Hand-over note, visit to a toy brand that sells only online

They want a small dancing astronaut robot for children of three and over. It stands on a table, shifts its weight from foot to foot and swings both arms up and down while it plays one tune. Lights show in both hands and at the belt. The look is settled: round helmet, dark visor, white suit, and a red twin-rocket pack on the back. They plan 100,000 a year.

What they need:

- **Dance:** 60 to 90 cycles a minute. The arms must sweep at least 75 degrees, because the product video has to show it clearly.
- **Footing:** it keeps its feet while dancing on a table that is 5 degrees out of level.
- **Packing:** it ships in a tray 210 mm wide, 130 mm deep and 210 mm high inside. The customer must not have to assemble anything.
- **Mass:** at most 400 g with cells.
- **Supply:** AA cells at 4.5 V, as in the rest of their range. It draws 2.1 W and runs 3 hours on a set.
- **Drops:** it survives a fall of 850 mm on to a hard floor, which covers both the parcel chain and the kitchen table.

Most returns on their last moving toy came from children who held a limb while it ran, or forced it by hand. This one must take both without damage and dance on afterwards. Cells put in the wrong way round were the second cause, so that mistake must do no harm.

It must meet EN 71, ASTM F963 and IEC 62115. The cells may only be reached with a tool, and no small part may come loose while the compartment is open. Use is indoors and dry, on tables and smooth floors. There is no remote control and no charging. A child switches it on and off with one finger.

# The design

**What the dance and the child ask of it**

I take 360 g, or 3.5 N, as the heaviest likely toy. Three loads matter: the dance itself, a child who holds or bends a limb, and the fall. The fall brings 3.5 N × 0.85 m = 3 J. The child is the worst case for the mechanism. Ten newtons at a fingertip, about 65 mm from the shoulder axis with the elbow folded, makes 650 mN m, far more than a small toy motor gives.

**Stepping without falling over**

Legs that swing fore and aft look like walking, but their ankles must then hinge fore and aft too. Each time the legs pass each other, both hinges lie on one line and nothing holds the body up. So the legs only slide up and down, half a turn apart.

Each leg is a bar with a cross slot, in which a 16 mm eccentric of 3 mm throw runs. Upright slots guide the bar on a steel rod 20 mm below the crankshaft and on a post 20 mm above it. The ankles are 3 mm steel pins that run fore and aft, 23 mm either side of the middle. With the soles flat, the body leans atan(3/23) = 7.4 degrees each way. That moves a centre of mass about 85 mm up by some 9 mm, while the rear grip pads reach 32 mm out.

**Where the cells go**

Three cells are up to 69 g. In the helmet they would raise the centre of mass by about 12 mm (69/360 × 63 mm). I lay them across the back instead, one above the other, centred 69.5 mm above the floor, with the rocket pack as their cover. The motor sits 12 mm ahead of the crankshaft and offsets part of their weight.

**One motor for four limbs**

Separate motors for arms and legs would need more current and something to keep them in step. One 130-size motor drives a crankshaft that moves everything, so the phases are fixed. The arms run 50 degrees of crank apart, which keeps them from moving as one.

Spur gears of 8:30 and three times 10:32 give 123:1, so 9,000 rpm becomes 73 rpm. At an assumed 62% efficiency, 0.8 mN m becomes 61 mN m. A worm would shorten the train, but at about 40% it leaves under 40 mN m.

A leg that carries the whole toy asks 3.5 N × 3 mm = 11 mN m. With arms and friction I estimate 22 mN m in grease and 53 dry. The grease is therefore part of the design.

The gears alternate between acetal and PA6, so that no gear runs on its own material. The three compound gears turn on 2 mm steel axles in plain moulded seats.

**Limbs that give way**

If a leg is held, the output gear slides aside on the crankshaft against a 7.5 N spring and ratchets over six ridges with 45 degree flanks. Without friction that takes 7.5 N × 4.4 mm = 33 mN m. With friction I estimate 60 to 80, still to be tested.

This clutch cannot protect the arms alone, because at a dead centre of the crank a forced arm does not turn the shaft. With a rigid lever, the 650 mN m would put about 120 N into the arm's link. So each shoulder lever drives its arm through two sprung pawls, which click out at an estimated 60 to 90 mN m at any crank angle. The link then sees at most 90/(8 mm × sin 137°) = 16.5 N. A sector on the arm meets stops in the rear shell, and the next stroke clicks the arm in again.

The levers turn on posts of the gearbox, so the shells' shoulder bearings carry only the arms.

**Arms that fold for the tray**

With the elbows fixed in a good display pose, the hands would span about 225 mm, too wide for the tray. The elbows therefore fold by hand through 45 degrees. Fully folded, the toy is about 182 mm wide. An O-ring in each elbow, squeezed from 1.5 to 1.2 mm, holds the setting.

**A body of two shells**

A separate head would need a neck joint, which a fall on the 97 mm helmet would load hard. Helmet and torso are instead one front and one rear shell, in 1.8 mm white ABS, with a lip and six screws. Ears, shoulders and legs pass through half holes in the parting face, so these openings need no side cores.

**Moulding for 100,000 a year**

At this volume every plastic piece is injection moulded. Structure and skin are ABS, visor and lenses PC, and the grip pads TPE. Drafts are mostly 0.5 to 1 degree, and posts and bores lie along the draw. The leg bar needs one side core, for its ankle bore. The crankshaft is cold-headed, and the battery contacts are stamped and nickel-plated.

**Cells, wires and faults**

Each plus contact lies 0.5 to 0.6 mm behind the wall of the well, where only a cell's pip is meant to reach. The flat end of a reversed cell should stop on the wall. It is at least 7 mm across and the window before the plus pad is 6.3 mm high, so it meets wall above or below, wherever the cell lies. At the two contacts that bridge cells, a strip of wall stands between the plus pad and the spring for this. With one window for both, the flat end would meet wall on one side only, by 0.3 mm, and a cell that lay a little off the middle would slip past. The well's floor shows each cell's outline with its signs. The board has a polarity guard as well, but it sees only the set as a whole. With one cell reversed, the other two still leave 3 − 1.5 = 1.5 V the right way round, and can charge that cell until it leaks or bursts.

The cell springs are soldered to their plates. A washer keeps the M2 cover screw in the cover, and the screw turns in a metal insert. Two hooks hold the cover's top.

One board in the helmet carries the tune, the motor switch and the fuses. The motor's own fuse holds 0.5 A and trips at 1 A, below the 1.2 A of a stalled rotor. On worn cells, at 3.6 V, the rotor draws only 0.96 A and may not trip it, so its heat has to be worked out. Supply, motor, speaker and lights have different sockets. The leads to the hands pass through the shoulders, which swing but never turn fully.

**Building and opening it**

1. Speaker, switch, board and contacts go into the rear shell.
2. The gearbox is closed as a unit, with the left crank already on its shaft. The right crank, legs, links, levers and finished arms are added to it.
3. This mechanism drops into the rear shell on two screws.
4. The front shell, with visor and belt light in place, closes the body.
5. Cells and cover go on last.

Changing cells takes one screw. Repair starts with the six shell screws, whose threads in ABS allow only a few reopenings.

**Check against the brief**

- **Dance rate, 60 to 90 a minute:** to be tested. It is 73 at the motor's rated load, but the dance loads the motor less, and the speed falls as the cells run down. Past 90 × 123 = 11,070 rpm it is too fast, so the motor's speed under the dance's 22 mN m must be worked out first.
- **Arm sweep, 75 degrees:** met, about 87.
- **Tray, 210 × 130 × 210 mm:** met with elbows folded, at about 182 × 115 × 185 mm. The depth is taken with the hands at their furthest forward. The toy ships built, with only the elbows to unfold.
- **Mass, 400 g:** not shown. I estimate 300 to 360 g with cells, but the pieces' masses have to be summed and the toy weighed.
- **5 degree slope:** to be tested. The rear pads end 23 mm behind the ankles. With the centre of mass an estimated 4 mm behind them, that leaves about 13 degrees standing still.
- **2.1 W and 3 hours:** to be tested. 2.1 W at 4.5 V is 0.47 A, or 1.4 Ah in 3 hours, which a good alkaline cell should give.
- **850 mm drop:** to be tested. I expect the hands and the rocket fins to suffer first. If they break, they need thicker sections.
- **Held or forced limbs:** to be tested, as both slip torques depend on friction. At its stop an arm no longer gives: 650 mN m at 9.7 mm is 67 N, and the strength of these stops and the elbow's is still to be calculated.
- **Reversed cells:** to be tested, with cells of several makes, put in either way round. A flat end of 7 mm or more can't enter a window of 6.3 mm, so the recessed contacts should keep a reversed cell out of the circuit. All rests on them, as the guard can't catch a single reversed cell. The right way must still make contact: a pip of up to 5.5 mm has 0.4 mm of room above and below, but even with the thickest cells, of 14.5 mm, the top one can lie 0.7 mm low, and slimmer ones lower still. Its pip may then stop on the wall, and the toy stays dead. Before release the well needs cradles that centre each cell within 0.4 mm.
- **Tool access, no loose parts:** tool access is met by the cover screw. Loose parts are to be tested: the screw is captive and the springs are soldered, but the contacts hold by their barbs alone, and need a catch if they pull out.
- **One-finger switch:** to be tested. The knob slides 4.4 mm, but its force isn't known yet and must be measured.
- **EN 71, ASTM F963, IEC 62115:** to be tested.

Weak spots: the clutch's lower limit lies at the motor's rated output, so a dry mechanism may ratchet instead of dancing. The spring's force must be set from measured slip torques. The hand leads flex at every cycle, about 13,000 times per set of cells, and need an endurance test.

design.py (build123d, millimetres) builds the pieces and their assembly, and ends with product, the parts list, where each made piece names the folder of its shop programs. Its other words: bodies: what moves as one, the first standing still; joins: how the copies of a body hold; joints: a tree, each at 0 in the pose drawn; holds_by: the pair that keeps a setting, or hand, or load; stops: copies that meet at the end of a range; loops: pins that close a linkage; couples: gears, screws, belts and cables; cables: drawn only; order: each copy with the way it comes from, and how far; show: about six seconds of the product at work; along: threaded on before the wire is fixed; yearly: how many are made in a year; spec: the ratings, loads, sizes and flows of such a product; drives: what moves each axis. Part 1 of 3:

FILE: design.py
"""Dancing astronaut toy. It faces +y; one motor sways it from leg to leg and swings both arms."""

from functools import cache
from math import acos, atan, atan2, cos, degrees, hypot, pi, radians, sin, sqrt, tan

from build123d import *


X, Y, Z = Vector(1, 0, 0), Vector(0, 1, 0), Vector(0, 0, 1)

# Tapping screws 2.2 x 6.5 and their seats
SCREW_D, SCREW_L, PILOT_D, PILOT_DEPTH, CLEAR_D = 2.2, 6.5, 1.8, 5.8, 2.4
BOSS_D, COUNTERBORE_D, TUBE_D, SEAT_T = 5, 4.7, 7.4, 1.5
LEAD_IN = 0.4  # chamfer of bores and pins that go together

# Helmet and torso: two shells that part at y = 0
HEIGHT, WALL, LIP_H = 185, 1.8, 1.2
HELMET_Z, HELMET_R, HELMET_FLAT = 133, 48.7, 3  # each half is a ball cut HELMET_FLAT short of its middle
BAND_X, BAND_H, BAND_SLOPE = (24.6, 38.2), 1, 1
CAP_FOOT, CAP_TOP, CAP_CROWN_R = (18.8, 22, 175), (14.4, 16.6, HEIGHT), 60  # half width, half depth, z
EAR_STEP, EAR_X, EAR_R, EAR_BORE_R = ((43, 18.6), (48, 14.8)), 51.3, 13.4, 11.6
EAR_GROOVE_X, EAR_GROOVE_R = (45, 46.5), 13.6
TORSO = [(0, 33), (9, 33.8), (18, 36.2), (26.5, 40.3), (33, 46.5), (37.3, 55), (39.1, 66), (39.6, 78), (39.6, 88), (38.6, 96), (34.5, 103), (25, 113),
    (13, 119), (0, 121)]
TORSO_APEX, BACK_DEPTH, TORSO_FULL = (0, 74), 27, 2.9
CHEST_DEPTH = 32
NECK_SCREW, NECK_LUG_R, NECK_LUG_DEPTH = (38, 103.7), 7.2, 9
WAIST_SCREW, WAIST_LUG_X, WAIST_LUG_DEPTH, BELT_Z = (38, 60.6), 41.6, 4.2, (54, 64.4)
CROWN_SCREW_Z, CROWN_SPIGOT, CROTCH_SCREW_Z = 180.6, 8, 36.6
SHELL_SCREWS = [(s * x, z) for x, z in (NECK_SCREW, WAIST_SCREW) for s in (-1, 1)] + [(0, CROTCH_SCREW_Z)]
GRILLE_Z, GRILLE_DEPTH, GRILLE_DOTS = 126.3, 1.3, ((0, 4), (19, 1.8))  # dots: height above the centre, diameter
GRILLE_ARCS = [(23, 2.2, ((4, 25), (33, 52))), (15.3, 2.4, ((7, 23), (36, 59))), (8, 2.4, ((-16, 16), (42, 70)))]  # radius, width, spans from upright
SWITCH_Z, RECESS, RECESS_Y, SLOT = 116.8, (19.6, 10.6), -38.8, (13.2, 5.8)
KNOB, KNOB_TOP_Y, KNOB_TRAVEL = (7, 5.3), -42.6, 4.4
SWITCH_Y, SWITCH_HOLES = -33, 28.5  # standard slide switch
SPEAKER_Z, SPEAKER_Y, SPEAKER_D, SPEAKER_H, MAGNET_D, CLAMP_X = 140, -38, 28, 5.5, 14, 19.5
FOAM_D, FOAM_T, CLAMP_Y = 12, 2, SPEAKER_Y + SPEAKER_H + 1.35  # the foam is squeezed by a third
BOARD, BOARD_R, BOARD_Y, BOARD_Z, BOARD_HOLE_X = (40, 26, 1.6), 2, -21, 153, 16.5
WINDOW, BEZEL_W, BEZEL_H, VISOR_T, VISOR_LAP = (34, 25), 3.5, 2.2, 1.6, 3
VISOR_SCREW, VISOR_SEAT_Y, VISOR_LUG = (27, 24), 21, (13, 26, 7)  # lug: half width at its root, how far out that lies, width at the screw
VISOR_SCREWS = [(s * VISOR_SCREW[0], HELMET_Z + t * VISOR_SCREW[1]) for t in (1, -1) for s in (-1, 1)]
CHEST_BOX, CHEST_Z, CHEST_Y = (34, 19), 81, 35.5
BUCKLE, BUCKLE_Y, BUCKLE_LENS_D, BUCKLE_SCREW_X = (30, 17), 35, 12, 10
BUCKLE_Z = sum(BELT_Z) / 2

# Battery well for three IEC LR6 (AA) cells, 14.5 x 50.5
CELL_D, CELL_L, CELL_PITCH, CELL_Y, WELL_Z = 14.3, 50.3, 14.7, -24.1, 69.5
WELL, WELL_FLOOR_Y, WELL_WALL, DECK, DECK_Y = (53.6, 44.4), -16.85, 1.5, (60, 47.8), -31.5
CONTACT_T, CONTACT_X, CONTACT_H, CONTACT_LAP, TAIL, BARB = 0.3, 28.2, 14.5, 0.9, (2.4, 5), (0.4, 1.2, 4)  # barb: out, long, off the middle
PLUS_W, MINUS_W, PLUS_PAD_D, PLUS_PAD_H = 8, 10, 4, 0.5  # the pad lies 0.6 behind the well's wall, in a gap that only the pip enters
CELL_SPRING_D, CELL_SPRING_WIRE, CELL_SPRING_COILS, CELL_SPRING_FREE, COLLAR_H = 5, 0.5, 4, 9, 0.7  # the spring stays within the 7 mm flat of a minus end
CELL_MARK, CELL_MARK_DEPTH, SIGN = (32, 8), 0.3, (5, 1)  # the cell's outline in the floor, with + and -
CELLS = [(1, WELL_Z - CELL_PITCH), (-1, WELL_Z), (1, WELL_Z + CELL_PITCH)]  # side of the plus end, height
BRIDGES, PLUS_END, MINUS_END = CELLS[:2], CELLS[2], (-1, CELLS[0][1])  # a bridge has its pad at this height, and its spring one cell higher
PIP_X = CONTACT_X - CONTACT_T - PLUS_PAD_H
CELL_SPRING_L = CONTACT_X - CONTACT_T + PIP_X - CELL_L

# Jetpack, which is the battery cover
ROCKET_X, ROCKET_R, NOSE_Z, COLLAR_Z, BELL_Z, NOZZLE_Z = 22.4, 13.1, 105.6, (91.1, 85.3), (55.3, 48.7, 44.8), 41
JET_WALL, JET_TOP, JET_BOTTOM, COVER_SCREW_Z, COVER_TAB_R = 1.5, 98.2, 45.5, 42.8, 3.6
KEEL = [(JET_TOP - 0.6, 12.2, 3.5), (91, 6.2, 11.5), (79, 6.3, 13), (57.2, 10.2, 11), (JET_BOTTOM + 0.5, 9.6, 7)]  # z, half width of the ridge, its height
PIPE_Z, BADGE_Z, BADGE_D, FIN_Z, FIN_W, FIN_H = (77, 69.4), 78.5, 10.2, (69.6, 64, 55.3), 4.4, 16.5
HOOK_X, HOOK_W, HOOK_T, HOOK_Y, HOOK_LAP, SKIRT_H = 6.5, 8, 1.8, -27.1, 1.7, 12
COVER_TAB_T, COVER_SCREW_L, COVER_NUT_Y = 2.1, 10, -27.4  # the screw stands 3.8 in its nut
WASHER_D, WASHER_T = 4.2, 0.4  # the washer keeps the screw, and has room to rise 4.3 with it
INSERT_HOLE = 3  # of the M2 heat-set insert, whose knurls of 3.5 melt into it

# Drive: spur gears 8:30, 10:32, 10:32, 10:32 make 123:1
CRANK_Z, GUIDE_DROP, GUIDE_D, GUIDE_L, AXLE_D, AXLE_L = 65.5, 20, 3, 55, 2, 16
SHAFT_D, SHAFT_END_D, SHAFT_L, PRESS = 3, 2.6, 40, 0.08  # PRESS: how much tighter a bore is than its knurl
SHAFT_FLAT, SHAFT_FLAT_L, SHAFT_COLLAR = 0.9, 4.5, (4, 0.9)  # the flats clock the cranks; the collar (across, thick) stops the clutch hub
PINION_BORE, GEAR_BORE, OUT_BORE = 2 - PRESS, AXLE_D + 0.12, SHAFT_D + 0.12
MODULE, OUT_MODULE, SHIFT, BACKLASH = 0.5, 0.6, 0.4, 0.1
MOTOR_TEETH, FIRST_TEETH, PINION_TEETH, WHEEL_TEETH = 8, 30, 10, 32
TRAIN_ANGLES = (40, 100, 65, 90)  # from the crankshaft to each next axis
BOX = [(-4.5, -24.5), (7, -24.5), (25, 1), (25, 47.6), (-6, 47.6), (-12.4, 22), (-12.4, -5)]  # about the crankshaft
BOX_X, BOX_WALL, BOX_SPIGOT, BOX_SCREWS = 17.1, 1.4, 1.5, ((9.2, -14.2), (-7.3, 24.3), (21, 15.3))
MOTOR_X, MOTOR_D, MOTOR_FLATS, MOTOR_L, MOTOR_NOSE_D, MOTOR_PLAY = 4.9, 20.1, 15.1, 25, 6.15, 0.3  # FA-130 can
TAIL_WINDOW = (17.6, 11.4)  # passes the motor's tags with their capacitor, leads and plug
GEAR_X, WHEEL_W, PINION_W, GEAR_HUB = (3, 6.5, 10), 2, 4.5, 0.5  # third, second, first gear: where each wheel starts
OUT_X, OUT_W, OUT_RECESS, CLUTCH_D, CLUTCH_T, HUB_X, HUB_D = -1.5, 3.3, 1.1, 12, 2, 12, {1: 8, -1: 7}
SPRING_D, SPRING_WIRE, SPRING_COILS, SPRING_FREE = 7.6, 0.6, 4, 19.3  # 7.5 N as fitted
MOUNT, MOUNT_Y, MOUNT_T, MOUNT_SCREW_L, WIRE_PEG = (27, 101.5), -5, 3.2, 9.5, (-7.9, 32.5)
THROW, ECCENTRIC_D, ARM_THROW, ARM_PIN_ANGLE, PIN_D, PLAY = 3, 16, 5.5, {1: 75, -1: 55}, 4.6, 0.25
GATE_ROOM = 0.7  # between the clutch hub and the gate's mark on the left crank
LINK_L, LINK_W, LINK_X = 19.1, 3.2, (21.4, 23.9)  # the link meets the lever at 45 to 137 degrees
LEVER_R, LEVER_HUB_D, LEVER_X = 8, 7.2, (21.2, 24.1, 25.3, 30.9)  # x of the hub's end, of the floor's two faces and of the socket's rim
PAWL_R, PAWL_T, PAWL_W, PAWL_LIFT, PAWL_RAMP = 8, 1.1, 2.4, 0.55, 40  # two pawls let the arm click out at about 0.06 N m

# Legs and boots: the legs slide up and down in turn, and the ankles let the body sway sideways
LEG_X, LEG_RIB_X, LEG_FLARE = (17.5, 21), 25.5, ((-27, 25.5), (-32, 26.6), (-36, 29.4))  # flare: height over the crankshaft, x
LEG_FLUTE, LEG_FLUTE_DEPTH = ((-24, 25.6), (-25, 24.4), (-35, 21.4), (-41, 21.4)), 0.8  # its edge: height over the crankshaft, x
LEG_W, LEG_RIB_T, YOKE_RIM, TONGUE_W = 9.6, 2.4, 3.2, 10.4
ANKLE_X, ANKLE_Z, ANKLE_D, ANKLE_L, ANKLE_W, ANKLE_RANGE = 23, 12, 3, 32, 16, (-8.8, 10.5)
SOLE = [(22, -27.5), (31, -25.3), (38.8, -19), (45.5, -7.5), (50.5, 7), (53.4, 20), (51, 31.5), (42, 39), (28, 41), (15, 37.5), (7, 27.5), (4.7, 12),
    (4.4, -6), (6, -19), (12, -25.5)]
SOLE_H, SOLE_LIFT, SOLE_FLOOR, SOLE_WALL, TREADS, HEEL_Y = 8.5, 0.4, 1.6, 3, 30, -22  # the heel has no treads
BOOT_H, BOOT_WALL, BOOT_INSET, BOOT_APEX, BOOT_FULL = 31, 1.5, 2, (26, 3), 2.1
COLLAR_AT, COLLAR, COLLAR_TOP, COLLAR_TILT = (23.4, -0.5), (10.4, 13.6), 33, 23
HEEL_LAYERS = [(0.6, (-15, 26.5), 43), (1.25, (-22, 19.5), 22)]  # proud by, a point (y, z) of the edge, its slope
BOOT_SCREWS, PADS, PAD = ((31.5, -13.8), (30, 19)), ((22, -20.5), (30, 30)), (20, 6)

# Arms, in the frame of the right one: x along the shoulder axis, z along the elbow pin
SHOULDER_Z, SHOULDER_X, ARM_RAISE = 85.5, 40, 67
JOURNAL_D, SPIGOT_D, SPIGOT_X, FLANGE_X, RIB_X, WIRE_SLOT, ROOT_WALL = 12, 10, 27.6, (31.3, 32.8), (33, 34.6), 2.6, 3.5
SECTOR_R, SECTOR = (7.9, 11.5), (-67.5, 19.5)  # the stop on the flange, 3 degrees clear of the swing at each end
STOP_RELIEF = (0.9, 9.6, 6)  # where the pawls pass the shell's stops: past the lever's rim, off the axis, deep
UPPER_ARM = [(40.3, 0, 0, 10), (47, -0.1, -5.5, 9.8), (54.5, 0.6, -11.1, 9.6), (60.5, 3, -13.9, 9.1), (65, 6.6, -14.3, 8.3)]  # x, y, z, radius
ELBOW, KNUCKLE_R, HUB_Z, ELBOW_BEND = (66.9, 8.3, -14.3), 9, (-1, 7.6), 41
ELBOW_RANGE, RING_BORE, RING_CORD, RING_GAP = (-10, 35), 5, 1.5, 1.2  # an O-ring, squeezed 20%, holds the elbow
ARM_WALL, INSERT_DROP, INSERT_END, INSERT_RIBS, INSERT_SCREW_X, INSERT_PEG_X = 1.7, 3, 59.5, (42, 2.4, 8), 48, 56
SLEEVE = [(-24, 8.8), (-9, 12.2), (6, 12.6)]  # along the forearm from the elbow, radius
MOUTH_X, MOUTH_RIM, MOUTH_WAY = -9, 2.2, Vector(-1, 0.85, 0.38).normalized()
MOUTH_TIP_X, MOUTH_TIP_WAY = -16.2, Vector(-1, 0.2, 0.1).normalized()
HOOP = [(-14, 53), (-6, 53), (1, 49), (4.6, 33), (3.6, 14), (-0.5, 4), (-5, 3)]  # the ridge round the elbow pad: x, degrees outward from the back
CUFF_X, CUFF_R, WRIST_X, WRIST_R, CUFF_SCREW_X, GLOVE_TWIST = 10, 15.2, 26, 11.5, 15.5, 23
BUTTON, BUTTON_D = (18.5, 28), 8.6  # on the cuff: x, degrees outward from the back
PALM = [(-3, 11.5, 11.5), (0.5, 11.6, 11.3), (5, 12.6, 9), (11, 12.8, 6.3), (17, 11.5, 3.6)]  # x, half width, half thickness
FINGERS, FINGER_R, THUMB = ((9.8, 28.5), (3.5, 31.5), (-2.8, 29.8), (-9.1, 25.5)), 3.4, ((4.5, 10), (10, 16.8), (15.2, 18.8))  # fingers: y, tip
HAND_LENS_X, HAND_LENS_D, HAND_LENS_Z = 7.5, 7.5, -4


def polar(r, angle, origin=(0, 0)):
    return origin[0] + r * cos(radians(angle)), origin[1] + r * sin(radians(angle))


def train():
    """Axes of the output gear, the three compound gears and the motor, about the crankshaft."""
    sums = (OUT_MODULE * (PINION_TEETH + WHEEL_TEETH), *[MODULE * (PINION_TEETH + WHEEL_TEETH)] * 2, MODULE * (MOTOR_TEETH + FIRST_TEETH))
    axes = [(0, 0)]
    for both, angle in zip(sums, TRAIN_ANGLES):
        axes.append(polar(both / 2, angle, axes[-1]))
    return axes


def crank_pin(side):
    return polar(ARM_THROW, 90 - side * (90 - ARM_PIN_ANGLE[side]), (0, CRANK_Z))


def lever_angle(pin):
    """Angle of a shoulder lever above the forward level, for a place of its crank pin."""
    y, z = pin[0], pin[1] - SHOULDER_Z
    reach = hypot(y, z)
    return degrees(atan2(z, y) + acos((reach**2 + LEVER_R**2 - LINK_L**2) / (2 * reach * LEVER_R)))


AXES = train()
LEVER_ANGLE = {side: lever_angle(crank_pin(side)) for side in (1, -1)}
KEY_ANGLE = LEVER_ANGLE[1] - ARM_RAISE  # where the lever points in the frame of the arm
POST_RISE = SHOULDER_Z - CRANK_Z
NOTCH_R = SPIGOT_D / 2 - PAWL_LIFT - 0.1
LEG_L = CRANK_Z - ANKLE_Z
GUIDE_Z = CRANK_Z - GUIDE_DROP
AXLE_X = [x - (PINION_W - WHEEL_W - GEAR_HUB) / 2 - AXLE_L / 2 - shift for x, shift in zip(GEAR_X, (0, 0, 1.3))]


# ---------------------------------------------------------------- forms that many pieces use


def peg(at, way, d, length, draft=1.0):
    """A round post or core pin: d across at its start, narrowing by the draft."""
    plane, tip = Plane(Vector(at), z_dir=way), d / 2 - length * tan(radians(draft))
    return Solid.make_cone(d / 2, tip, length, plane) if draft else Solid.make_cylinder(d / 2, length, plane)


def rounded(w, h, r):
    wire = Wire.make_rect(w, h)
    return wire.fillet_2d(r, wire.vertices()) if r else wire


def block(at, way, w, h, length, draft=1.0, r=0.0):
    """A rib, pad or window, w along x (along y, if it points along x) by h at its start, narrowing by the draft."""
    plane, lean = Plane(Vector(at), x_dir=Y if abs(way.X) > 0.9 else X, z_dir=way), length * tan(radians(draft))
    return Solid.make_loft([plane * rounded(w, h, r), plane.offset(length) * rounded(w - 2 * lean, h - 2 * lean, r and r - lean)], ruled=True)


def oval(plane, a, b):
    """An ellipse with half axes a and b along the plane's x and y."""
    return Wire([Edge.make_ellipse(a, b, plane)])


def beyond(at, way, size=400):
    """All that lies on one side of a plane."""
    return block(at, way, size, size, size / 2, 0)


def ball(at, r, seam=-Z, poles=X):
    return Solid.make_sphere(r, Plane(Vector(at), x_dir=seam, z_dir=poles))


def path(points, plane=Plane.XY):
    """A closed face through points. A point in a list of its own is the middle of an arc."""
    spots = [plane.from_local_coords(p[0] if isinstance(p, list) else p) for p in (*points, points[0])]
    edges, k = [], 0
    while k < len(points):
        arc = k + 1 < len(points) and isinstance(points[k + 1], list)
        edges.append(Edge.make_three_point_arc(*spots[k : k + 3]) if arc else Edge.make_line(*spots[k : k + 2]))
        k += 2 if arc else 1
    return Face(Wire(edges))


def turned(profile, at, axis, seam):
    """A profile of (along the axis, radius), turned all round."""
    return Solid.revolve(path(profile, Plane(Vector(at), x_dir=axis, z_dir=axis.cross(seam))), 360, Axis(at, axis))


def stud(at, way, d, length, draft=0.6, lead=LEAD_IN):
    """A peg with a lead-in at its tip."""
    tip = d / 2 - length * tan(radians(draft))
    return turned([(0, 0), (0, d / 2), (length - lead, tip), (length, tip - lead), (length, 0)], at, way, Y if abs(way.X) > 0.9 else X)


def bore(at, way, d, length, draft=0.0, lead=LEAD_IN):
    """A core pin that leaves a lead-in at the hole's mouth."""
    end = d / 2 - length * tan(radians(draft))
    return turned([(0, 0), (0, d / 2 + lead), (lead, d / 2), (length, end), (length, 0)], at, way, Y if abs(way.X) > 0.9 else X)


def capsule(a, b, r):
    """A round bar from a to b with ball ends, for a and b at one height."""
    a, b, k = Vector(a), Vector(b), r * sqrt(0.5)
    n = (b - a).length
    return turned([(-r, 0), [(-k, k)], (0, r), (n, r), [(n + k, k)], (n + r, 0)], a, (b - a).normalized(), Z.cross(b - a).normalized())


def inset(points, by):
    """An anticlockwise outline, moved inward."""
    ways = [Vector(a[1] - b[1], b[0] - a[0]).normalized() for a, b in zip(points[-1:] + points[:-1], points[1:] + points[:1])]
    return [(x + by * way.X, y + by * way.Y) for (x, y), way in zip(points, ways)]


def ring(points, plane):
    return Wire([Edge.make_spline([plane.from_local_coords(p) for p in points], periodic=True)])


def dome(points, apex, height, full, plane, draft=2.0, rows=11, last=0.14):
    """A smooth hump over an outline. full: 2 is an ellipse in section, more is squarer; a negative height hangs down."""
    span = sum(hypot(x - apex[0], y - apex[1]) for x, y in points) / len(points)
    lean, end, wires = tan(radians(draft)) * abs(height) / span, acos(last), []
    for k in range(rows):
        a = end * k / (rows - 1)
        reach = (cos(a) ** full + sin(a) ** full) ** (-1 / full)
        rise = reach * sin(a)
        size = reach * cos(a) * (1 - lean * rise)
        wires.append(ring([(apex[0] + size * (x - apex[0]), apex[1] + size * (y - apex[1])) for x, y in points], plane.offset(height * rise)))
    return Solid.make_loft(wires)


def common(a, *others):
    for b in others:
        a = Compound(a.intersect(b).solids())
    return a


def less(a, *others):
    return Compound(a.cut(*others).solids())


def both(a, *others):
    return Compound(a.fuse(*others).solids())


def gear(teeth, module, shift):
    """Involute teeth of 20 degrees, the first on the x axis. Shifted pinions have shortened tips."""
    pitch, pressure = module * teeth / 2, radians(20)
    base, root, tip = pitch * cos(pressure), pitch + module * (shift - 1.25), pitch + module * (1 + shift - 0.2 * (shift > 0))
    involute = lambda a: tan(a) - a
    thick = module * (pi / 2 + 2 * shift * tan(pressure)) - BACKLASH / 2
    half = lambda r: degrees(thick / (2 * pitch) + involute(pressure) - involute(acos(min(base / r, 1))))
    low, points = max(base, root), []
    mid = (low + tip) / 2
    for k in range(teeth):
        at = lambda r, s: polar(r, 360 * k / teeth + s * half(r))
        flank = lambda s: [at(root, s)] * (root < base - 0.05) + [at(low if root < base - 0.05 else root, s), [at(mid, s)], at(tip, s)]
        points += flank(-1) + flank(1)[::-1]
    return path(points)


def d_section(d, flat, angle=0, plane=Plane.XY):
    """A circle with one flat, which looks along the angle."""
    half = degrees(acos(2 * flat / d))
    return path([polar(d / 2, angle + half), [polar(d / 2, angle + 180)], polar(d / 2, angle - half)], plane)


def motor_section(gap):
    r, flat = MOTOR_D / 2 + gap, MOTOR_FLATS / 2 + gap
    x = sqrt(r * r - flat * flat)
    return path([(x, -flat), [(r, 0)], (x, flat), (-x, flat), [(-r, 0)], (-x, -flat)])


def pilot(at, way, depth=PILOT_DEPTH):
    return peg(at, way, PILOT_D, depth, 0.6)


def screw_way(at, way, length):
    """Clearance hole and counterbore of a tapping screw, from the face that is drawn tight toward the screw's head."""
    return [peg(Vector(at) - way * 0.5, way, CLEAR_D, SEAT_T + 1, 0), peg(Vector(at) + way * SEAT_T, way, COUNTERBORE_D, length, -0.6)]


# ---------------------------------------------------------------- helmet and torso; side -1 is the back, +1 the front


def helmet_centre(side):
    return Vector(0, -side * HELMET_FLAT, HELMET_Z)


def helmet_ball(side, depth):
    return ball(helmet_centre(side), HELMET_R - depth, seam=-side * Y)


def torso_outline(depth):
    return inset(TORSO[::-1][:1] + [(-x, z) for x, z in TORSO[-2:0:-1]] + TORSO[:-1], depth)


@cache
def torso(side, depth):
    return dome(torso_outline(depth), TORSO_APEX, -side * ((CHEST_DEPTH if side > 0 else BACK_DEPTH) - depth), TORSO_FULL, Plane.XZ)


def crown_cap(side, depth):
    rows = [oval(Plane((0, -side, z)), a - depth, b + 1 - depth) for a, b, z in (CAP_FOOT, CAP_TOP)]
    cap = common(Solid.make_loft(rows, ruled=True), ball((0, -side * 2, HEIGHT + 0.03 - CAP_CROWN_R), CAP_CROWN_R - depth)).solid()
    return cap if depth else cap.fillet(1.5, cap.faces().sort_by(Axis.Z)[-1].edges())


@cache
def skin(side):
    """The outside that both shells share."""
    way = side * Y
    on = lambda x, r: (x, sqrt(r * r - x * x))
    (a, b), r, band = BAND_X, HELMET_R, HELMET_R + BAND_H
    right = [on(a, r), on(a + BAND_SLOPE, band), [on((a + b) / 2, band)], on(b - BAND_SLOPE / 2, band), on(b, r), [on(44, r)], on(47.5, r), (47.5, 0)]
    left = [[(-p[0][0], p[0][1])] if isinstance(p, list) else (-p[0], p[1]) for p in right[::-1]]
    (x0, r0), (x1, r1) = EAR_STEP
    ear = [(x0, 0), (x0, r0), (x1, r1), (x1 + 0.1, EAR_R + 0.1), (EAR_X - 0.4, EAR_R - 0.1), (EAR_X, EAR_R - 0.5), (EAR_X + 0.3, 0)]
    lug = [(0, 0), (0, NECK_LUG_R), [(NECK_LUG_DEPTH * 0.55, NECK_LUG_R - 1.5)], (NECK_LUG_DEPTH, 2), (NECK_LUG_DEPTH, 0)]
    pad = [(SHOULDER_X - 4, 0), (SHOULDER_X - 4, 11.6), (SHOULDER_X - 0.25, 10.3), (SHOULDER_X + 0.1, 0)]
    with BuildPart() as body:
        add(turned(left + [[(0, r)]] + right, helmet_centre(side), X, -way))
        add(crown_cap(side, 0))
        for s in (-1, 1):
            add([turned(ear, (0, 0, HELMET_Z), s * X, -way), turned(pad, (0, 0, SHOULDER_Z), s * X, -way)])
        split(bisect_by=Plane((0, 0, 0), z_dir=way), keep=Keep.TOP)
        add(torso(side, 0))
        for s in (-1, 1):
            add(turned(lug, (s * NECK_SCREW[0], 0, NECK_SCREW[1]), way, -s * X))
            foot = path([(s * x, z) for x, z in ((34, BELT_Z[0]), (WAIST_LUG_X - 1.2, BELT_Z[0]), (WAIST_LUG_X, BELT_Z[1] - 1.5),
                (WAIST_LUG_X - 0.8, BELT_Z[1]), (34, BELT_Z[1]))][:: -s * side], Plane.XZ)
            extrude(foot, WAIST_LUG_DEPTH if side < 0 else 2 * WAIST_LUG_DEPTH, taper=3)
    return body.part


@cache
def room(side):
    way = side * Y
    with BuildPart() as air:
        add([helmet_ball(side, WALL), crown_cap(side, WALL)])
        split(bisect_by=Plane((0, 0, 0), z_dir=way), keep=Keep.TOP)
        add(torso(side, WALL))
        add([peg((s * NECK_SCREW[0], 0, NECK_SCREW[1]), way, 2 * (NECK_LUG_R - WALL), 4, 6) for s in (-1, 1)])
    return air.part


@cache
def mid_wall(side):
    lugs = [peg((s * NECK_SCREW[0], 0, NECK_SCREW[1]), side * Y, 2 * NECK_LUG_R - WALL, 4.6, 14) for s in (-1, 1)]
    return both(helmet_ball(side, WALL / 2), crown_cap(side, WALL / 2), torso(side, WALL / 2), *lugs)


def within(side, *solids):
    """Bosses and ribs, ended inside the shell's wall."""
    return [common(solid, mid_wall(side)) for solid in solids]


def lip(outer, inner):
    """The strip of the parting face between two depths below the skin, broken at screws and openings."""
    with BuildSketch() as strip:
        for depth, mode in ((outer, Mode.ADD), (inner, Mode.SUBTRACT)):
            with BuildSketch(mode=mode):
                add(Face(ring(torso_outline(depth), Plane.XY)))
                with Locations((0, HELMET_Z)):
                    Circle(sqrt((HELMET_R - depth) ** 2 - HELMET_FLAT**2))
        ease = 0.3 * (inner > WALL)
        for z, h, w in ((HELMET_Z, 38, 120), (HEIGHT, 26, 42), (94, 40, 120), (WAIST_SCREW[1], 12, 120), (GUIDE_Z - 8, 14, 120)):
            with Locations((0, z)):
                Rectangle(w - 2 * ease, h - 2 * ease, mode=Mode.SUBTRACT)
    return Plane.XZ * strip.sketch


def openings(side):
    """Half holes in the rim, for the ears, shoulders and legs."""
    (a, b), out = EAR_GROOVE_X, []
    ear = [(a - 3.6, 0), (a - 3, EAR_BORE_R), (a - 0.1, EAR_BORE_R), (a, EAR_GROOVE_R), (b, EAR_GROOVE_R), (b + 0.1, EAR_BORE_R),
        (EAR_X + 2, EAR_BORE_R), (EAR_X + 2, 0)]
    shoulder = [(RIB_X[0] - 1.4, 0), (RIB_X[0] - 1, (JOURNAL_D + PLAY) / 2), (SHOULDER_X + 0.05, (JOURNAL_D + PLAY) / 2), (SHOULDER_X + 0.6, 0)]
    for s in (-1, 1):
        out += [turned(ear, (0, 0, HELMET_Z), s * X, -side * Y), turned(shoulder, (0, 0, SHOULDER_Z), s * X, -side * Y)]
        out += [block((s * 21.9, -side * 0.5, 36.8), side * Y, 10.4, 11.6, LEG_W / 2 + 1.5, 3)]
    return out


def fittings(side):
    """What the shells carry inside: ear seats, shoulder bearings with their stops, and the seats of the guide rod, on which the legs slide."""
    way, out = side * Y, []
    for s in (-1, 1):
        seat = turned([(EAR_GROOVE_X[0] - 1.6, 0), (EAR_GROOVE_X[0] - 1.9, 18.5), (EAR_GROOVE_X[0] + 0.5, 15), (EAR_GROOVE_X[1] + 1, 13),
            (EAR_GROOVE_X[1] + 1, 0)], (0, 0, HELMET_Z), s * X, -way)
        out += [common(seat, beyond((0, 0, 0), way))]
        inner, outer = SECTOR_R
        bearing = block((s * sum(RIB_X) / 2, 0, SHOULDER_Z), way, RIB_X[1] - RIB_X[0] - 0.2, 2 * inner + 2, 26, -0.5)
        braces = [block((s * (RIB_X[0] + 4.1), 0, SHOULDER_Z + e * (inner + 0.7)), way, 7.6, 1.3, 26, -0.5) for e in (-1, 1)]
        stops = [block((s * (FLANGE_X[0] + 1.05), 0, SHOULDER_Z + e * (inner + outer) / 2), way, 2.5, outer - inner, 26, -0.5) for e in (-1, 1)]
        past, off, deep = STOP_RELIEF
        stops = [less(stop, block((s * LEVER_X[3], 0, SHOULDER_Z), way, 2 * past, 2 * off, deep)) for stop in stops]
        rod_seat = less(block((s * (LEG_RIB_X + 2.1), 0, GUIDE_Z + 0.5), way, 3.4, 6.4, 24, -0.5),
            peg((0, 0, GUIDE_Z), s * X, GUIDE_D + 0.1, GUIDE_L / 2 + 0.25, 0))
        out += within(side, bearing, rod_seat, *braces, *stops * (side < 0))
    return out


def grille_slot(radius, width, a, b):
    at = lambda r, angle: polar(r, 90 - angle, (0, GRILLE_Z))
    end = lambda angle, s: polar(width / 2, -angle + 90 - 90 * s, at(radius, angle))
    outer, inner, mid = radius + width / 2, radius - width / 2, (a + b) / 2
    return path([at(outer, a), [at(outer, mid)], at(outer, b), [end(b, 1)], at(inner, b), [at(inner, mid)], at(inner, a), [end(a, -1)]], Plane.XZ.offset(34))


def hook_windows():
    return [block((s * HOOK_X, -20, JET_TOP - 1.95), -Y, HOOK_W + 1.8, 5.3, 13, 3) for s in (-1, 1)]


def tail_slots():
    return [block((s * (CONTACT_X - 0.3), WELL_FLOOR_Y - 0.2, z), Y, 1, TAIL[0] + 0.6, 4, -3) for s, z in (PLUS_END, MINUS_END)]


def contact_seats():
    """Side, and lower and upper edge, of each contact plate."""
    ends = [(s, z - w / 2, z + w / 2) for (s, z), w in ((PLUS_END, PLUS_W), (MINUS_END, MINUS_W))]
    return [(s, z - PLUS_W / 2, z + CELL_PITCH + MINUS_W / 2) for s, z in BRIDGES] + ends


def cell_mark(s, z):
    """The outline of a cell, sunk into the floor of the well, in which + and - stand."""
    (length, width), (long, thin) = CELL_MARK, SIGN
    with BuildSketch() as mark:
        RectangleRounded(length, width, 0.6)
        with Locations((s * (length / 2 + 0.5), 0)):
            Rectangle(3, width / 2.5)
        with Locations(*[(e * (length - width - 1) / 2, 0) for e in (-1, 1)]):
            Rectangle(long, thin, mode=Mode.SUBTRACT)
        with Locations((s * (length - width - 1) / 2, 0)):
            Rectangle(thin, long, mode=Mode.SUBTRACT)
    return Solid.extrude(Pos(0, WELL_FLOOR_Y, z) * (Plane.XZ * mark.sketch.face()), Y * CELL_MARK_DEPTH)


@cache
def make_rear_shell():
    side, way = -1, -Y
    well_depth = WELL_FLOOR_Y - DECK_Y
    with BuildPart() as shell:
        add(skin(side))
        add(block((0, DECK_Y, WELL_Z), Y, *DECK, 24, -1, 1.5))  # deck under the jetpack
        add(peg((0, COVER_NUT_Y, COVER_SCREW_Z), Y, 2 * COVER_TAB_R - 0.3, 12, -1))
        well_box = block((0, WELL_FLOOR_Y + WELL_WALL, WELL_Z), way, DECK[0] - 0.6, WELL[1] + 2 * WELL_WALL, 20, -1, 1)
        add(less(room(side), well_box), mode=Mode.SUBTRACT)
        add(fittings(side))
        add(less(*within(side, peg((0, -30, HELMET_Z + 2), way, 46, 20, -1)), helmet_ball(side, GRILLE_DEPTH + 1)))  # the wall is thicker behind the grille

        # Screw tubes
        tubes = [peg((x, 0, z), way, TUBE_D, 26, -0.6) for x, z in SHELL_SCREWS + [(0, CROWN_SCREW_Z)]]
        add(within(side, *tubes))

        # Seats of speaker, switch, board and gearbox
        posts = [(CLAMP_X, CLAMP_Y, SPEAKER_Z), (SWITCH_HOLES / 2, SWITCH_Y, SWITCH_Z), (BOARD_HOLE_X, BOARD_Y, BOARD_Z), (MOUNT[0], MOUNT_Y, MOUNT[1])]
        posts = [(s * x, y, z) for x, y, z in posts for s in (-1, 1)]
        seat = less(peg((0, SPEAKER_Y + 2.2, SPEAKER_Z), way, SPEAKER_D + 2.6, 12, -1), peg((0, SPEAKER_Y, SPEAKER_Z), Y, SPEAKER_D + 0.2, 3, -1),
            peg((0, SPEAKER_Y + 1, SPEAKER_Z), way, SPEAKER_D - 2, 12))
        pad = block((0, RECESS_Y + 1.3, SWITCH_Z), way, RECESS[0] + 2.4, RECESS[1] + 0.6, 9, -3)
        ledge = block((0, HOOK_Y - 0.2, JET_TOP + 0.7), way, 2 * HOOK_X + HOOK_W + 1, 2, 8, -3)
        add(within(side, seat, pad, ledge, *[peg(at, way, BOSS_D - 0.4, 22, -0.6) for at in posts]))
        add([pilot(at, way, depth) for at, depth in zip(posts, [PILOT_DEPTH] * 2 + [6.3] * 2 + [12] * 4)], mode=Mode.SUBTRACT)
        add(openings(side) + hook_windows(), mode=Mode.SUBTRACT)
        add([cut for x, z in SHELL_SCREWS for cut in screw_way((x, 0, z), way, 26)], mode=Mode.SUBTRACT)
        add(screw_way((0, -CROWN_SPIGOT, CROWN_SCREW_Z), way, 20) + [peg((0, -CROWN_SPIGOT, CROWN_SCREW_Z), Y, BOSS_D - 0.4, CROWN_SPIGOT + 1, -0.6)],
            mode=Mode.SUBTRACT)

        # Grille: shallow slots, of which the middle arc is open in front of the speaker
        slots = {(r, w, *sorted((s * a, s * b))) for r, w, spans in GRILLE_ARCS for a, b in spans for s in (-1, 1)}
        cutters = [Solid.extrude(grille_slot(*slot), way * 14) for slot in sorted(slots)] + [peg((0, -34, GRILLE_Z + up), way, d, 14, 0)
            for up, d in GRILLE_DOTS]
        add(less(Compound(cutters), helmet_ball(side, GRILLE_DEPTH)), mode=Mode.SUBTRACT)
        r, w, spans = GRILLE_ARCS[1]
        add([Solid.extrude(grille_slot(r, w - 0.6, *sorted((s * a, s * min(b, 46)))), way * 14) for a, b in spans for s in (-1, 1)], mode=Mode.SUBTRACT)

        # Switch recess and slot
        rows = [Plane((0, y, SWITCH_Z), x_dir=X, z_dir=way) * Wire.make_rect(w, h)
            for y, w, h in ((RECESS_Y, SLOT[0] + 2, SLOT[1] + 2.4), (-44.6, RECESS[0] + 1.6, RECESS[1] + 0.6))]
        add([Solid.make_loft(rows, ruled=True), block((0, RECESS_Y + 2, SWITCH_Z), way, *SLOT, 3, 0, 0.6)], mode=Mode.SUBTRACT)

        # Battery well with grooves for the contacts, and the hole of the cover nut
        add(block((0, WELL_FLOOR_Y, WELL_Z), way, *WELL, well_depth + 1, -0.6, 0.5), mode=Mode.SUBTRACT)
        for s, low, high in contact_seats():
            x, z = s * (CONTACT_X - CONTACT_T / 2), (low + high) / 2
            groove = block((x, WELL_FLOOR_Y, z), way, CONTACT_T + 0.1, high - low + 2 * BARB[0] - 0.3, well_depth + 1, -0.5)
            add(groove, mode=Mode.SUBTRACT)
        # Each pad and each spring has a window of its own, so that a strip of wall between them stops the flat end of a reversed cell
        windows = [(e * (CONTACT_X - CONTACT_T / 2 - 0.95), z, w) for s, z in CELLS for e, w in ((s, PLUS_W), (-s, MINUS_W))]
        add([block((x, WELL_FLOOR_Y, z), way, 1.9, w - 2 * CONTACT_LAP, well_depth + 1, -0.5) for x, z, w in windows], mode=Mode.SUBTRACT)
        add([cell_mark(s, z) for s, z in CELLS], mode=Mode.SUBTRACT)
        add([block((0, WELL_FLOOR_Y + 0.2, WELL_Z + s * CELL_PITCH / 2), way, 36, 1.5, 3, 4) for s in (-1, 1)])
        add(tail_slots() + [bore((0, COVER_NUT_Y, COVER_SCREW_Z), Y, INSERT_HOLE, 5.2, lead=0.3), peg((0, COVER_NUT_Y + 6.5, COVER_SCREW_Z), Y, 4, 7, -1)],
            mode=Mode.SUBTRACT)
        extrude(lip(WALL / 2 - 0.05, WALL + 0.7), LIP_H + 0.1, dir=way, mode=Mode.SUBTRACT)
    return shell.part


def window_cone(grow, draft):
    """The visor's outline, grown and drawn along y."""
    lean = 40 * tan(radians(draft))
    rows = [oval(Plane((0, y, HELMET_Z), x_dir=X, z_dir=Y), WINDOW[0] + grow + more, WINDOW[1] + grow + more) for y, more in ((12, lean / 2), (52, -lean / 2))]
    return Solid.make_loft(rows, ruled=True)


@cache
def make_front_shell():
    side, way = 1, Y
    with BuildPart() as shell:
        add(skin(side))
        add(common(helmet_ball(side, -BEZEL_H), window_cone(BEZEL_W, 6)))
        add(common(torso(side, -1.2), block((0, 5, BUCKLE_Z), way, 90, BELT_Z[1] - BELT_Z[0] - 0.8, 34, 1)))
        add([block((0, CHEST_Y, CHEST_Z), -way, *CHEST_BOX, 12, -6, 3), block((0, BUCKLE_Y, BUCKLE_Z), -way, *BUCKLE, 12, -6, 5)])
        add([peg((x, CHEST_Y, CHEST_Z - 3.5), way, 5, 1, 15) for x in (-9, 0, 9)])
        add(block((0, CHEST_Y, CHEST_Z + 4), way, 23, 4.4, 0.7, 15, 1))
        add(room(side), mode=Mode.SUBTRACT)
        add([block((0, y - WALL, z), -way, w - 2 * WALL, h - 2 * WALL, 11, -6, r)
            for y, z, (w, h), r in ((CHEST_Y, CHEST_Z, CHEST_BOX, 1.2), (BUCKLE_Y, BUCKLE_Z, BUCKLE, 3.2))], mode=Mode.SUBTRACT)
        add(fittings(side))

        # Bosses of the shell screws, visor and buckle lens
        bosses = [peg((x, 0, z), way, BOSS_D, 24, -0.6) for x, z in SHELL_SCREWS]
        add(within(side, *bosses, peg((0, 0, CROWN_SCREW_Z), way, BOSS_D + 1, 22, -0.6)))
        add(peg((0, -CROWN_SPIGOT, CROWN_SCREW_Z), way, BOSS_D - 0.6, CROWN_SPIGOT, -0.6))
        add(within(side, *[peg((x, VISOR_SEAT_Y, z), way, BOSS_D - 0.4, 14, -0.6) for x, z in VISOR_SCREWS]))
        lens_seats = [(s * BUCKLE_SCREW_X, BUCKLE_Y - 7, BUCKLE_Z) for s in (-1, 1)]
        add([peg(at, way, BOSS_D - 0.4, 6, -1) for at in lens_seats])
        holes = [pilot((x, 0, z), way, 6.8) for x, z in SHELL_SCREWS] + [pilot((0, -CROWN_SPIGOT, CROWN_SCREW_Z), way, 12)]
        add(holes + [pilot((x, VISOR_SEAT_Y, z), way) for x, z in VISOR_SCREWS] + [pilot(at, way) for at in lens_seats], mode=Mode.SUBTRACT)
        add(openings(side) + [window_cone(0, -2), peg((0, BUCKLE_Y - 3, BUCKLE_Z), way, BUCKLE_LENS_D + 0.2, 4, 0)], mode=Mode.SUBTRACT)
        extrude(lip(WALL / 2 + 0.05, WALL - 0.02), LIP_H, dir=-way)
    return shell.part


@cache
def make_visor():
    """A dome with four broad lugs, each screwed to the front shell."""
    outer, (half, root, tip), reach = helmet_ball(1, WALL + 0.05), VISOR_LUG, hypot(*VISOR_SCREW)
    lugs = []
    for x, z in VISOR_SCREWS:
        outline = [(root, -half), (reach, -tip / 2), (reach, tip / 2), (root, half), (root - 8, half), (root - 8, -half)]
        lugs.append(Solid.extrude(path(outline, Plane((0, 12, HELMET_Z), x_dir=(x, 0, z - HELMET_Z), z_dir=Y)), Y * 40))
    with BuildPart() as visor:
        add(less(common(outer, both(window_cone(VISOR_LAP, 0), *lugs)), helmet_ball(1, WALL + 0.05 + VISOR_T)))
        for x, z in VISOR_SCREWS:
            add(common(peg((x, VISOR_SEAT_Y - SEAT_T, z), Y, TUBE_D + 0.4, 14, -1), outer))
            add([peg((x, VISOR_SEAT_Y, z), Y, BOSS_D, 14, -1), peg((x, VISOR_SEAT_Y - 2, z), Y, CLEAR_D, 3, 0)], mode=Mode.SUBTRACT)
    return visor.part


@cache
def make_ear_insert():
    """A red cup; its flange lies in a groove of both shells."""
    a, b = EAR_GROOVE_X
    r, top = EAR_BORE_R - 0.1, EAR_X + 0.6 - a
    with BuildPart() as ear:
        revolve(path([(r - 1.4, 0.1), (EAR_GROOVE_R - 0.6, 0.1), (EAR_GROOVE_R - 0.6, b - a - 0.1), (r, b - a - 0.1), (r - 0.1, top - 0.4),
            (r - 0.5, top), [(r / 2, top + 0.45)], (1, top + 0.6), (0, top + 0.6),
                      (0, top - 0.9), (1, top - 0.9), [(r / 2, top - 1.05)], (r - 1.55, top - 1.4)], Plane.XZ), Axis.Z)
    return ear.part


@cache
def make_switch_knob():
    """z = 0 is the face of the flange, which slides on the inside of the shell and keeps the slot shut."""
    top = RECESS_Y + 1.4 - KNOB_TOP_Y
    with BuildPart() as knob:
        add(block((0, 0, 0), -Z, SLOT[0] + KNOB_TRAVEL + 0.6, SLOT[1] + 2.6, 1.2, 0, 0.6))
        add([block((0, 0, 0), Z, *KNOB, top - 0.3, 1, 0.7), block((0, 0, -1.2), -Z, 6.2, 6.2, 2.4, 1, 0.5)])
        add([block((x, 0, top - 0.4), Z, 0.95, KNOB[1] - 1, 0.4, 20) for x in (-2.4, -1.2, 0, 1.2, 2.4)])
        add(block((0, 0, -3.6), Z, 3.5, 3.1, top + 1.8, 0.6), mode=Mode.SUBTRACT)
    return knob.part


@cache
def make_speaker_clamp():
    with BuildPart() as clamp:
        with BuildSketch():
            SlotCenterToCenter(2 * CLAMP_X, 7)
            Circle(MAGNET_D / 2 + 1.5)
            with Locations((-CLAMP_X, 0), (CLAMP_X, 0)):
                Circle(CLEAR_D / 2, mode=Mode.SUBTRACT)
        extrude(amount=SEAT_T)
        add(less(peg((0, 0, 0), -Z, MAGNET_D + 2.8, 2.8), peg((0, 0, 0), -Z, MAGNET_D + 0.3, 2.8, -1)))
    return clamp.part


def led_socket(z):
    """For a T-1 (3 mm) LED, which a drop of hot-melt holds."""
    return peg((0, 0, z), Z, 3.15, 4.4, 0.6)


@cache
def make_buckle_lens():
    """z = 0 is the inside of the buckle; two arms reach out to its screws."""
    r, seat = BUCKLE_LENS_D / 2, WALL - 7
    with BuildPart() as lens:
        revolve(path([(0, seat - SEAT_T), (r + 0.65, seat - SEAT_T), (r + 0.5, 0), (r, 0), (r - 0.05, WALL + 0.3), [(r / 2, WALL + 1.4)],
            (0.6, WALL + 1.7), (0, WALL + 1.7)], Plane.XZ), Axis.Z)
        with BuildSketch(Plane.XY.offset(seat - SEAT_T)):
            SlotCenterToCenter(2 * BUCKLE_SCREW_X, 5.6)
            with Locations((-BUCKLE_SCREW_X, 0), (BUCKLE_SCREW_X, 0)):
                Circle(CLEAR_D / 2, mode=Mode.SUBTRACT)
        extrude(amount=SEAT_T)
        add(less(peg((0, 0, seat - SEAT_T), Z, 2 * r - 2.4, 7.6), peg((0, 0, seat + 2), Z, 5.6, 8, -1)), mode=Mode.SUBTRACT)
        add(led_socket(seat + 2), mode=Mode.SUBTRACT)
    return lens.part


# ---------------------------------------------------------------- jetpack; local z is its height off the deck, local y is up


def rocket_line(depth):
    """Height and radius along a rocket's outside, or along its hollow."""
    r, (top, low), (neck, wide, bell) = ROCKET_R - depth, COLLAR_Z, BELL_Z
    nose = [(NOSE_Z - depth, 0), [(NOSE_Z - 0.8 - depth * 0.9, 3.3 - depth * 0.5)], (NOSE_Z - 3.2 - depth * 0.6, 6.1 - depth * 0.8), [(97, 8.6 - depth)]]
    if depth:
        rest = [(top - 1, 9.8 - depth), (low - 1, r), (neck - 1.5, r), (wide, 16.2 - depth), (bell + 1.2, 11), (NOZZLE_Z + depth + 0.1, 7.6),
            (NOZZLE_Z + depth, 0)]
    else:
        rest = [(top + 0.1, 9.7), (top, 10.7), [(88.4, 12.5)], (low, 13.8), (low - 0.6, 13.7), (low - 1.4, r), (neck + 4.4, r),
            [(neck + 2.4, r + 0.65)], (neck, r - 0.2), [(52.4, 15.1)], (wide, 16.3), [(wide - 1.4, 15.8)], (wide - 2.2, 15), (bell, 12.2),
            [(42.6, 10.6)], (NOZZLE_Z + 0.2, 8.6), (NOZZLE_Z, 0)]
    return nose + rest


def rocket(x, depth):
    return turned(rocket_line(depth), (x, 0, 0), Y, -Z)


def rocket_outline(x, depth, z, by):
    """Where a rocket meets the level of the deck, moved inward by a draft and carried on to the height z."""
    line = rocket_line(depth)
    loop = [(p, -1) for p in line] + [(p, 1) for p in line[-2:0:-1]]
    points = inset([(x + s * r, up) for (up, r), s in ((p[0] if isinstance(p, list) else p, s) for p, s in loop)], by)
    return path([[q] if isinstance(p, list) else q for (p, _), q in zip(loop, points)], Plane.XY.offset(z)).outer_wire()


def skirt(s):
    """The wall of a rocket runs on round the deck to the body, and leaves room for the cover to slide off its hooks."""
    outer, inner = [Solid.make_loft([rocket_outline(s * ROCKET_X, depth, 0, 0), rocket_outline(s * ROCKET_X, depth, -SKIRT_H, by)], ruled=True)
        for depth, by in ((0, 0.2), (JET_WALL, -0.2))]
    on_pack = facing((0, DECK_Y, -HOOK_LAP / 2), -Y).inverse()
    deck = block((0, WELL_Z + HOOK_LAP / 2, 0), -Z, DECK[0] + 0.6, DECK[1] + HOOK_LAP + 0.5, SKIRT_H + 1, -1.5)
    return less(outer, inner, deck, on_pack * torso(-1, -1), on_pack * helmet_ball(-1, -BAND_H - 0.5))


def keel(depth):
    """The faceted ridge between the rockets."""
    foot, rows = 14.4 - depth * 1.3, []
    for k, (z, w, h) in enumerate(KEEL):
        end = (k == 0) - (k == len(KEEL) - 1)  # the two end faces lean for draft
        z, w, h = z - end * depth, w - depth * 0.6, h - depth * (1.2 if k == 0 else 1.05)
        half = [(foot, -1), (foot - 0.5, h * 0.45), (w, h)]
        rows.append(Wire.make_polygon([(x, z + end * 0.6 * (1 - up / h), up) for x, up in half + [(-x, up) for x, up in half[::-1]]]))
    return Solid.make_loft(rows, ruled=True)


def keel_height(z):
    (z0, _, h0), (z1, _, h1) = next((a, b) for a, b in zip(KEEL, KEEL[1:]) if b[0] <= z)
    return h0 + (h1 - h0) * (z - z0) / (z1 - z0)

@cache
def make_jetpack():
    with BuildPart() as pack:
        add([rocket(-ROCKET_X, 0), rocket(ROCKET_X, 0), keel(0)])
        for s in (-1, 1):
            x = s * ROCKET_X
            top, knee, foot = FIN_Z
            fin = [Plane((x, 0, z)) * Wire.make_polygon([(-w / 2, foot - 0.3 * (z < 12)), (w / 2, foot - 0.3 * (z < 12)), (w / 2, end),
                (-w / 2, end)]) for z, w, end in ((11.9, FIN_W + 1, top + 1.4), (FIN_H, FIN_W, knee))]
            add(Solid.make_loft(fin, ruled=True))
            add([block((x + s * (ROCKET_R - 0.5), 71.3, 0), Z, 4, 17, 3, 12, 1.4), block((x, 43.1, 8), Z, 3.2, 3.4, 4.6, 3)])
            add([block((x + t * 10.6, 43.1, 0), Z, 4.8, 3.6, 2.2, 12, 1.2) for t in (-1, 1)])
            for z in PIPE_Z:
                extrude(path([(z - 2.2, 3), (z + 2.2, 3), (z + 2, 9.6), [(z, 11.5)], (z - 2, 9.6)], Plane.YZ.offset(s * 13.4 - 3.6)), 7.2, dir=X)
            with BuildSketch(Plane((x, BADGE_Z, 10))) as badge:
                Circle(BADGE_D / 2)
                Circle(BADGE_D / 2 - 0.9, mode=Mode.SUBTRACT)
                Circle(0.9)
                add([path([polar(1.4, a - 28), polar(3.7, a - 30), [polar(3.7, a)], polar(3.7, a + 30), polar(1.4, a + 28)]) for a in (30, 150, 270)])
            add(common(extrude(badge.sketch, 5, mode=Mode.PRIVATE), peg((x, BADGE_Z - 8, 0), Y, 2 * ROCKET_R + 1, 16, 0)))
        split(bisect_by=Plane.XY, keep=Keep.TOP)

        # Louvres, latch plate and ribs on the ridge
        add([block((0, z, keel_height(z) - 0.6), Z, w, 1.2, 1.2, 12) for z, w in ((77.4, 10.6), (75.8, 9.2), (74.2, 7.8), (55, 7.8), (53.3, 9), (51.6, 10.2))])
        slope = Plane((0, 68, keel_height(68)), x_dir=X, z_dir=(0, keel_height(67) - keel_height(68), 1))
        extrude(path([(-3, 5.2), (-3, -3), [(0, -6)], (3, -3), (3, 5.2)], slope.offset(-0.3)), 0.7, taper=15)
        add(peg(slope.from_local_coords((0, -3, 0.1)), slope.z_dir, 3.2, 0.5, -20), mode=Mode.SUBTRACT)
        add([rocket(-ROCKET_X, JET_WALL), rocket(ROCKET_X, JET_WALL), keel(JET_WALL)], mode=Mode.SUBTRACT)
        add([block((s * ROCKET_X, (FIN_Z[1] + FIN_Z[2] + 1) / 2, 10.5), Z, FIN_W - 2, FIN_Z[1] - FIN_Z[2] - 2, FIN_H - 12, 3) for s in (-1, 1)],
            mode=Mode.SUBTRACT)

        add([skirt(-1), skirt(1)])

        # Ribs that keep the cells and contacts down, and a frame that shuts the well on its rim
        limit = both(rocket(-ROCKET_X, JET_WALL / 2), rocket(ROCKET_X, JET_WALL / 2), keel(JET_WALL / 2))
        rim_x, rim_z = (DECK[0] - WELL_WALL) / 2, (DECK[1] - WELL_WALL) / 2
        ribs = [block((0, WELL_Z + k * (CELL_PITCH - 1.5), 0), Z, 80, 0.95, 15, -0.5) for k in (-1, 0, 1)]
        ribs += [block((0, WELL_Z + s * rim_z, 0), Z, 80, 0.95, 15, -0.5) for s in (-1, 1)]
        ribs += [block((s * rim_x, WELL_Z, 0), Z, 0.95, 2 * rim_z, 15, -0.5) for s in (-1, 1)]
        add([common(rib, limit) for rib in ribs])

        # Screw tab on a foot, in which the washer that keeps the screw rises with it, and two hooks that catch behind the helmet's wall
        extrude(path([(-COVER_TAB_R, JET_BOTTOM + 0.8), (-COVER_TAB_R, COVER_SCREW_Z), [(0, COVER_SCREW_Z - COVER_TAB_R)],
            (COVER_TAB_R, COVER_SCREW_Z), (COVER_TAB_R, JET_BOTTOM + 0.8)]), COVER_TAB_T, dir=Z)
        drop = COVER_NUT_Y - DECK_Y
        add(less(peg((0, COVER_SCREW_Z, 0), -Z, 2 * COVER_TAB_R - 0.1, drop), beyond((0, COVER_SCREW_Z + 1.7, 0), Vector(0, 1, -0.02))))
        add([peg((0, COVER_SCREW_Z, -1), Z, CLEAR_D, 4, 0), peg((0, COVER_SCREW_Z, COVER_TAB_T - SEAT_T), -Z, WASHER_D + 0.3, drop + 1, -0.6)],
            mode=Mode.SUBTRACT)
        reach = DECK_Y - HOOK_Y
        for s in (-1, 1):
            add([block((s * HOOK_X, JET_TOP - 0.15 - HOOK_T / 2, 0.3), Vector(0, 0.02, -1).normalized(), HOOK_W, HOOK_T, HOOK_T + 0.2 - reach, 0.6),
                block((s * HOOK_X, JET_TOP + HOOK_LAP / 2 - 0.4, reach), -Z, HOOK_W - 0.2, HOOK_LAP + 0.8, HOOK_T, 0)])
            add(block((s * HOOK_X, JET_TOP + 0.4 - HOOK_T, 0.2), Z, HOOK_W + 0.04, 1.16, 1.8, -0.6))
    return pack.part


# ---------------------------------------------------------------- arms; the left pieces are mirror images


def arm_at(x):
    """y, z and radius of the upper arm's middle line."""
    a, b = next((a, b) for a, b in zip(UPPER_ARM, UPPER_ARM[1:]) if x <= b[0])
    return [u + (v - u) * (x - a[0]) / (b[0] - a[0]) for u, v in zip(a[1:], b[1:])]


def arm_tube(depth):
    return Solid.make_loft([Wire.make_circle(r - depth, Plane((x, y, z), x_dir=-Z, z_dir=X)) for x, y, z, r in UPPER_ARM])


def under_arm(drop):
    """All that lies more than drop below the upper arm's middle line."""
    line = [Vector(x, -40, z - drop) for x, _, z, _ in UPPER_ARM[:4]]
    curve = Edge.make_spline(line, [Vector(1, 0, -0.85).normalized(), X])
    a, b = line[0], line[-1]
    corners = [b, b + X * 50, Vector(b.X + 50, -40, -70), Vector(a.X, -40, -70), a]
    return Solid.extrude(Face(Wire([curve, *(Edge.make_line(p, q) for p, q in zip(corners, corners[1:]))])), Y * 90)


def root_face(x, below=0.3):
    """All that lies inboard of the arm's flat root, which has draft both ways."""
    return Solid.extrude(path([(x, 0), (x + 0.3, 25), (0, 25), (0, -25), (x + below, -25)], Plane.XZ.offset(30)), Y * 60)


def insert_seat(x):
    y, z, _ = arm_at(x)
    return Vector(x, y + (3.2 if x == INSERT_PEG_X else 0), z - INSERT_DROP - 1)


def insert_end():
    return beyond((INSERT_END, 0, ELBOW[2]), Vector(1, 0, -0.06))


def wire_slot():
    """The hand's leads are laid into it from below."""
    a, b = FLANGE_X[1], UPPER_ARM[0][0] + ROOT_WALL + 0.9
    return block(((a + b) / 2, 0, WIRE_SLOT / 2), -Z, b - a, WIRE_SLOT, 10, -1.5)


def vee(tip, angle, half, z):
    """A pawl's nose, or its notch, that points at the axis: tip is the radius at which its flanks meet, half its half width."""
    flank, flat = tan(radians(PAWL_RAMP)), 0.15
    points = [(tip + flat * flank, flat), (tip + half * flank, half), (PAWL_R, half)]
    return Pos(0, 0, z) * Rot(0, 0, angle) * path(points + [(u, -v) for u, v in points[::-1]])


@cache
def make_right_upper_arm():
    root = UPPER_ARM[0][0]
    channel = []
    for x, y, z, r in UPPER_ARM:
        r -= ARM_WALL
        channel.append(path([(r + 0.2, -12), (r, 0), [(0, r - 0.1)], (-r, 0), (-r - 0.2, -12)], Plane((x, y, z), x_dir=Y, z_dir=X)).outer_wire())
    with BuildPart() as arm:
        add([arm_tube(0), ball(ELBOW, KNUCKLE_R, seam=-X, poles=Z)])
        add([under_arm(INSERT_DROP), root_face(root + 0.05)], mode=Mode.SUBTRACT)
        add(less(Solid.make_loft(channel), root_face(root + ROOT_WALL, -0.4), beyond((UPPER_ARM[-1][0] - 0.6, 0, ELBOW[2]), Vector(1, 0, 0.04))),
            mode=Mode.SUBTRACT)
        add(turned([(KNUCKLE_R - ARM_WALL, 0), [polar(KNUCKLE_R - ARM_WALL, 45)], (0, KNUCKLE_R - ARM_WALL), (-6, KNUCKLE_R - ARM_WALL + 0.1),
            (-6, 0)], ELBOW, Z, -X), mode=Mode.SUBTRACT)

        # Journal with its flange and stop sector; the notched spigot stands in the lever's socket
        (a, b), r = FLANGE_X, JOURNAL_D / 2
        add(turned([(a, 0), (a + 0.1, r + 1.5), (b - 0.05, r + 1.5), (b, r), (root + ROOT_WALL - 0.2, r), (root + ROOT_WALL - 0.1, 0)], (0, 0, 0), X, -Z))
        sector = path([(0, 0), polar(SECTOR_R[1], SECTOR[0]), [polar(SECTOR_R[1], sum(SECTOR) / 2)], polar(SECTOR_R[1], SECTOR[1])], Plane.YZ.offset(a))
        add(common(Solid.extrude(sector, X * (b - a)),
            Solid.extrude(path([(a + 0.25, -12), (b - 0.2, -12), (b - 0.07, 0), (b - 0.2, 12), (a + 0.25, 12), (a + 0.12, 0)], Plane.XZ.offset(15)), Y * 30)))
        tip, start = SPIGOT_D / 2, SPIGOT_X + 0.1
        spigot = turned([(SPIGOT_X, 0), (start, tip - 0.6), (start + 0.6, tip), (a + 0.2, tip), (a + 0.2, 0)], (0, 0, 0), X, -Z)
        notches = [Plane.YZ * Solid.extrude(vee(NOTCH_R, KEY_ANGLE + e * 90, PAWL_W / 2, SPIGOT_X), Z * (a + 0.3 - SPIGOT_X)) for e in (-1, 1)]
        add(less(spigot, *notches))

        # The leads leave the axis backward, through a gap in the flange on the side away from the link
        add([block(((a + b) / 2, WIRE_SLOT / 2 - 4.8, 0), way, b - a + 0.4, 10, 9, -1.5) for way in (Z, -Z)] + [wire_slot()], mode=Mode.SUBTRACT)

        # Elbow hub and the bosses of the black insert
        low, top = (Vector(ELBOW) + Z * z for z in (HUB_Z[0] + RING_GAP, HUB_Z[1]))
        add(peg(low, Z, 7.8, top.Z - low.Z - 0.4, -0.6))
        braces = [Pos(low) * Rot(0, 0, angle) * block((5.8, 0, 0.6), Z, 5, 1.2, 9, -0.5) for angle in (40, 115)]
        add([common(brace, ball(ELBOW, KNUCKLE_R - ARM_WALL / 2, seam=-X, poles=Z)) for brace in braces])
        add([common(peg(insert_seat(x), Z, BOSS_D - 0.4, 20, -0.6), arm_tube(ARM_WALL / 2)) for x in (INSERT_SCREW_X, INSERT_PEG_X)])
        add([peg(top, Z, 7.8, 6, -3), peg(low, Z, BOSS_D + 0.1, 12, -0.6), peg(top, -Z, BOSS_D + 1, 0.5, 45), pilot(insert_seat(INSERT_SCREW_X), Z, 9),
            peg(insert_seat(INSERT_PEG_X), Z, 2.2, 8, 1)], mode=Mode.SUBTRACT)
    return arm.part
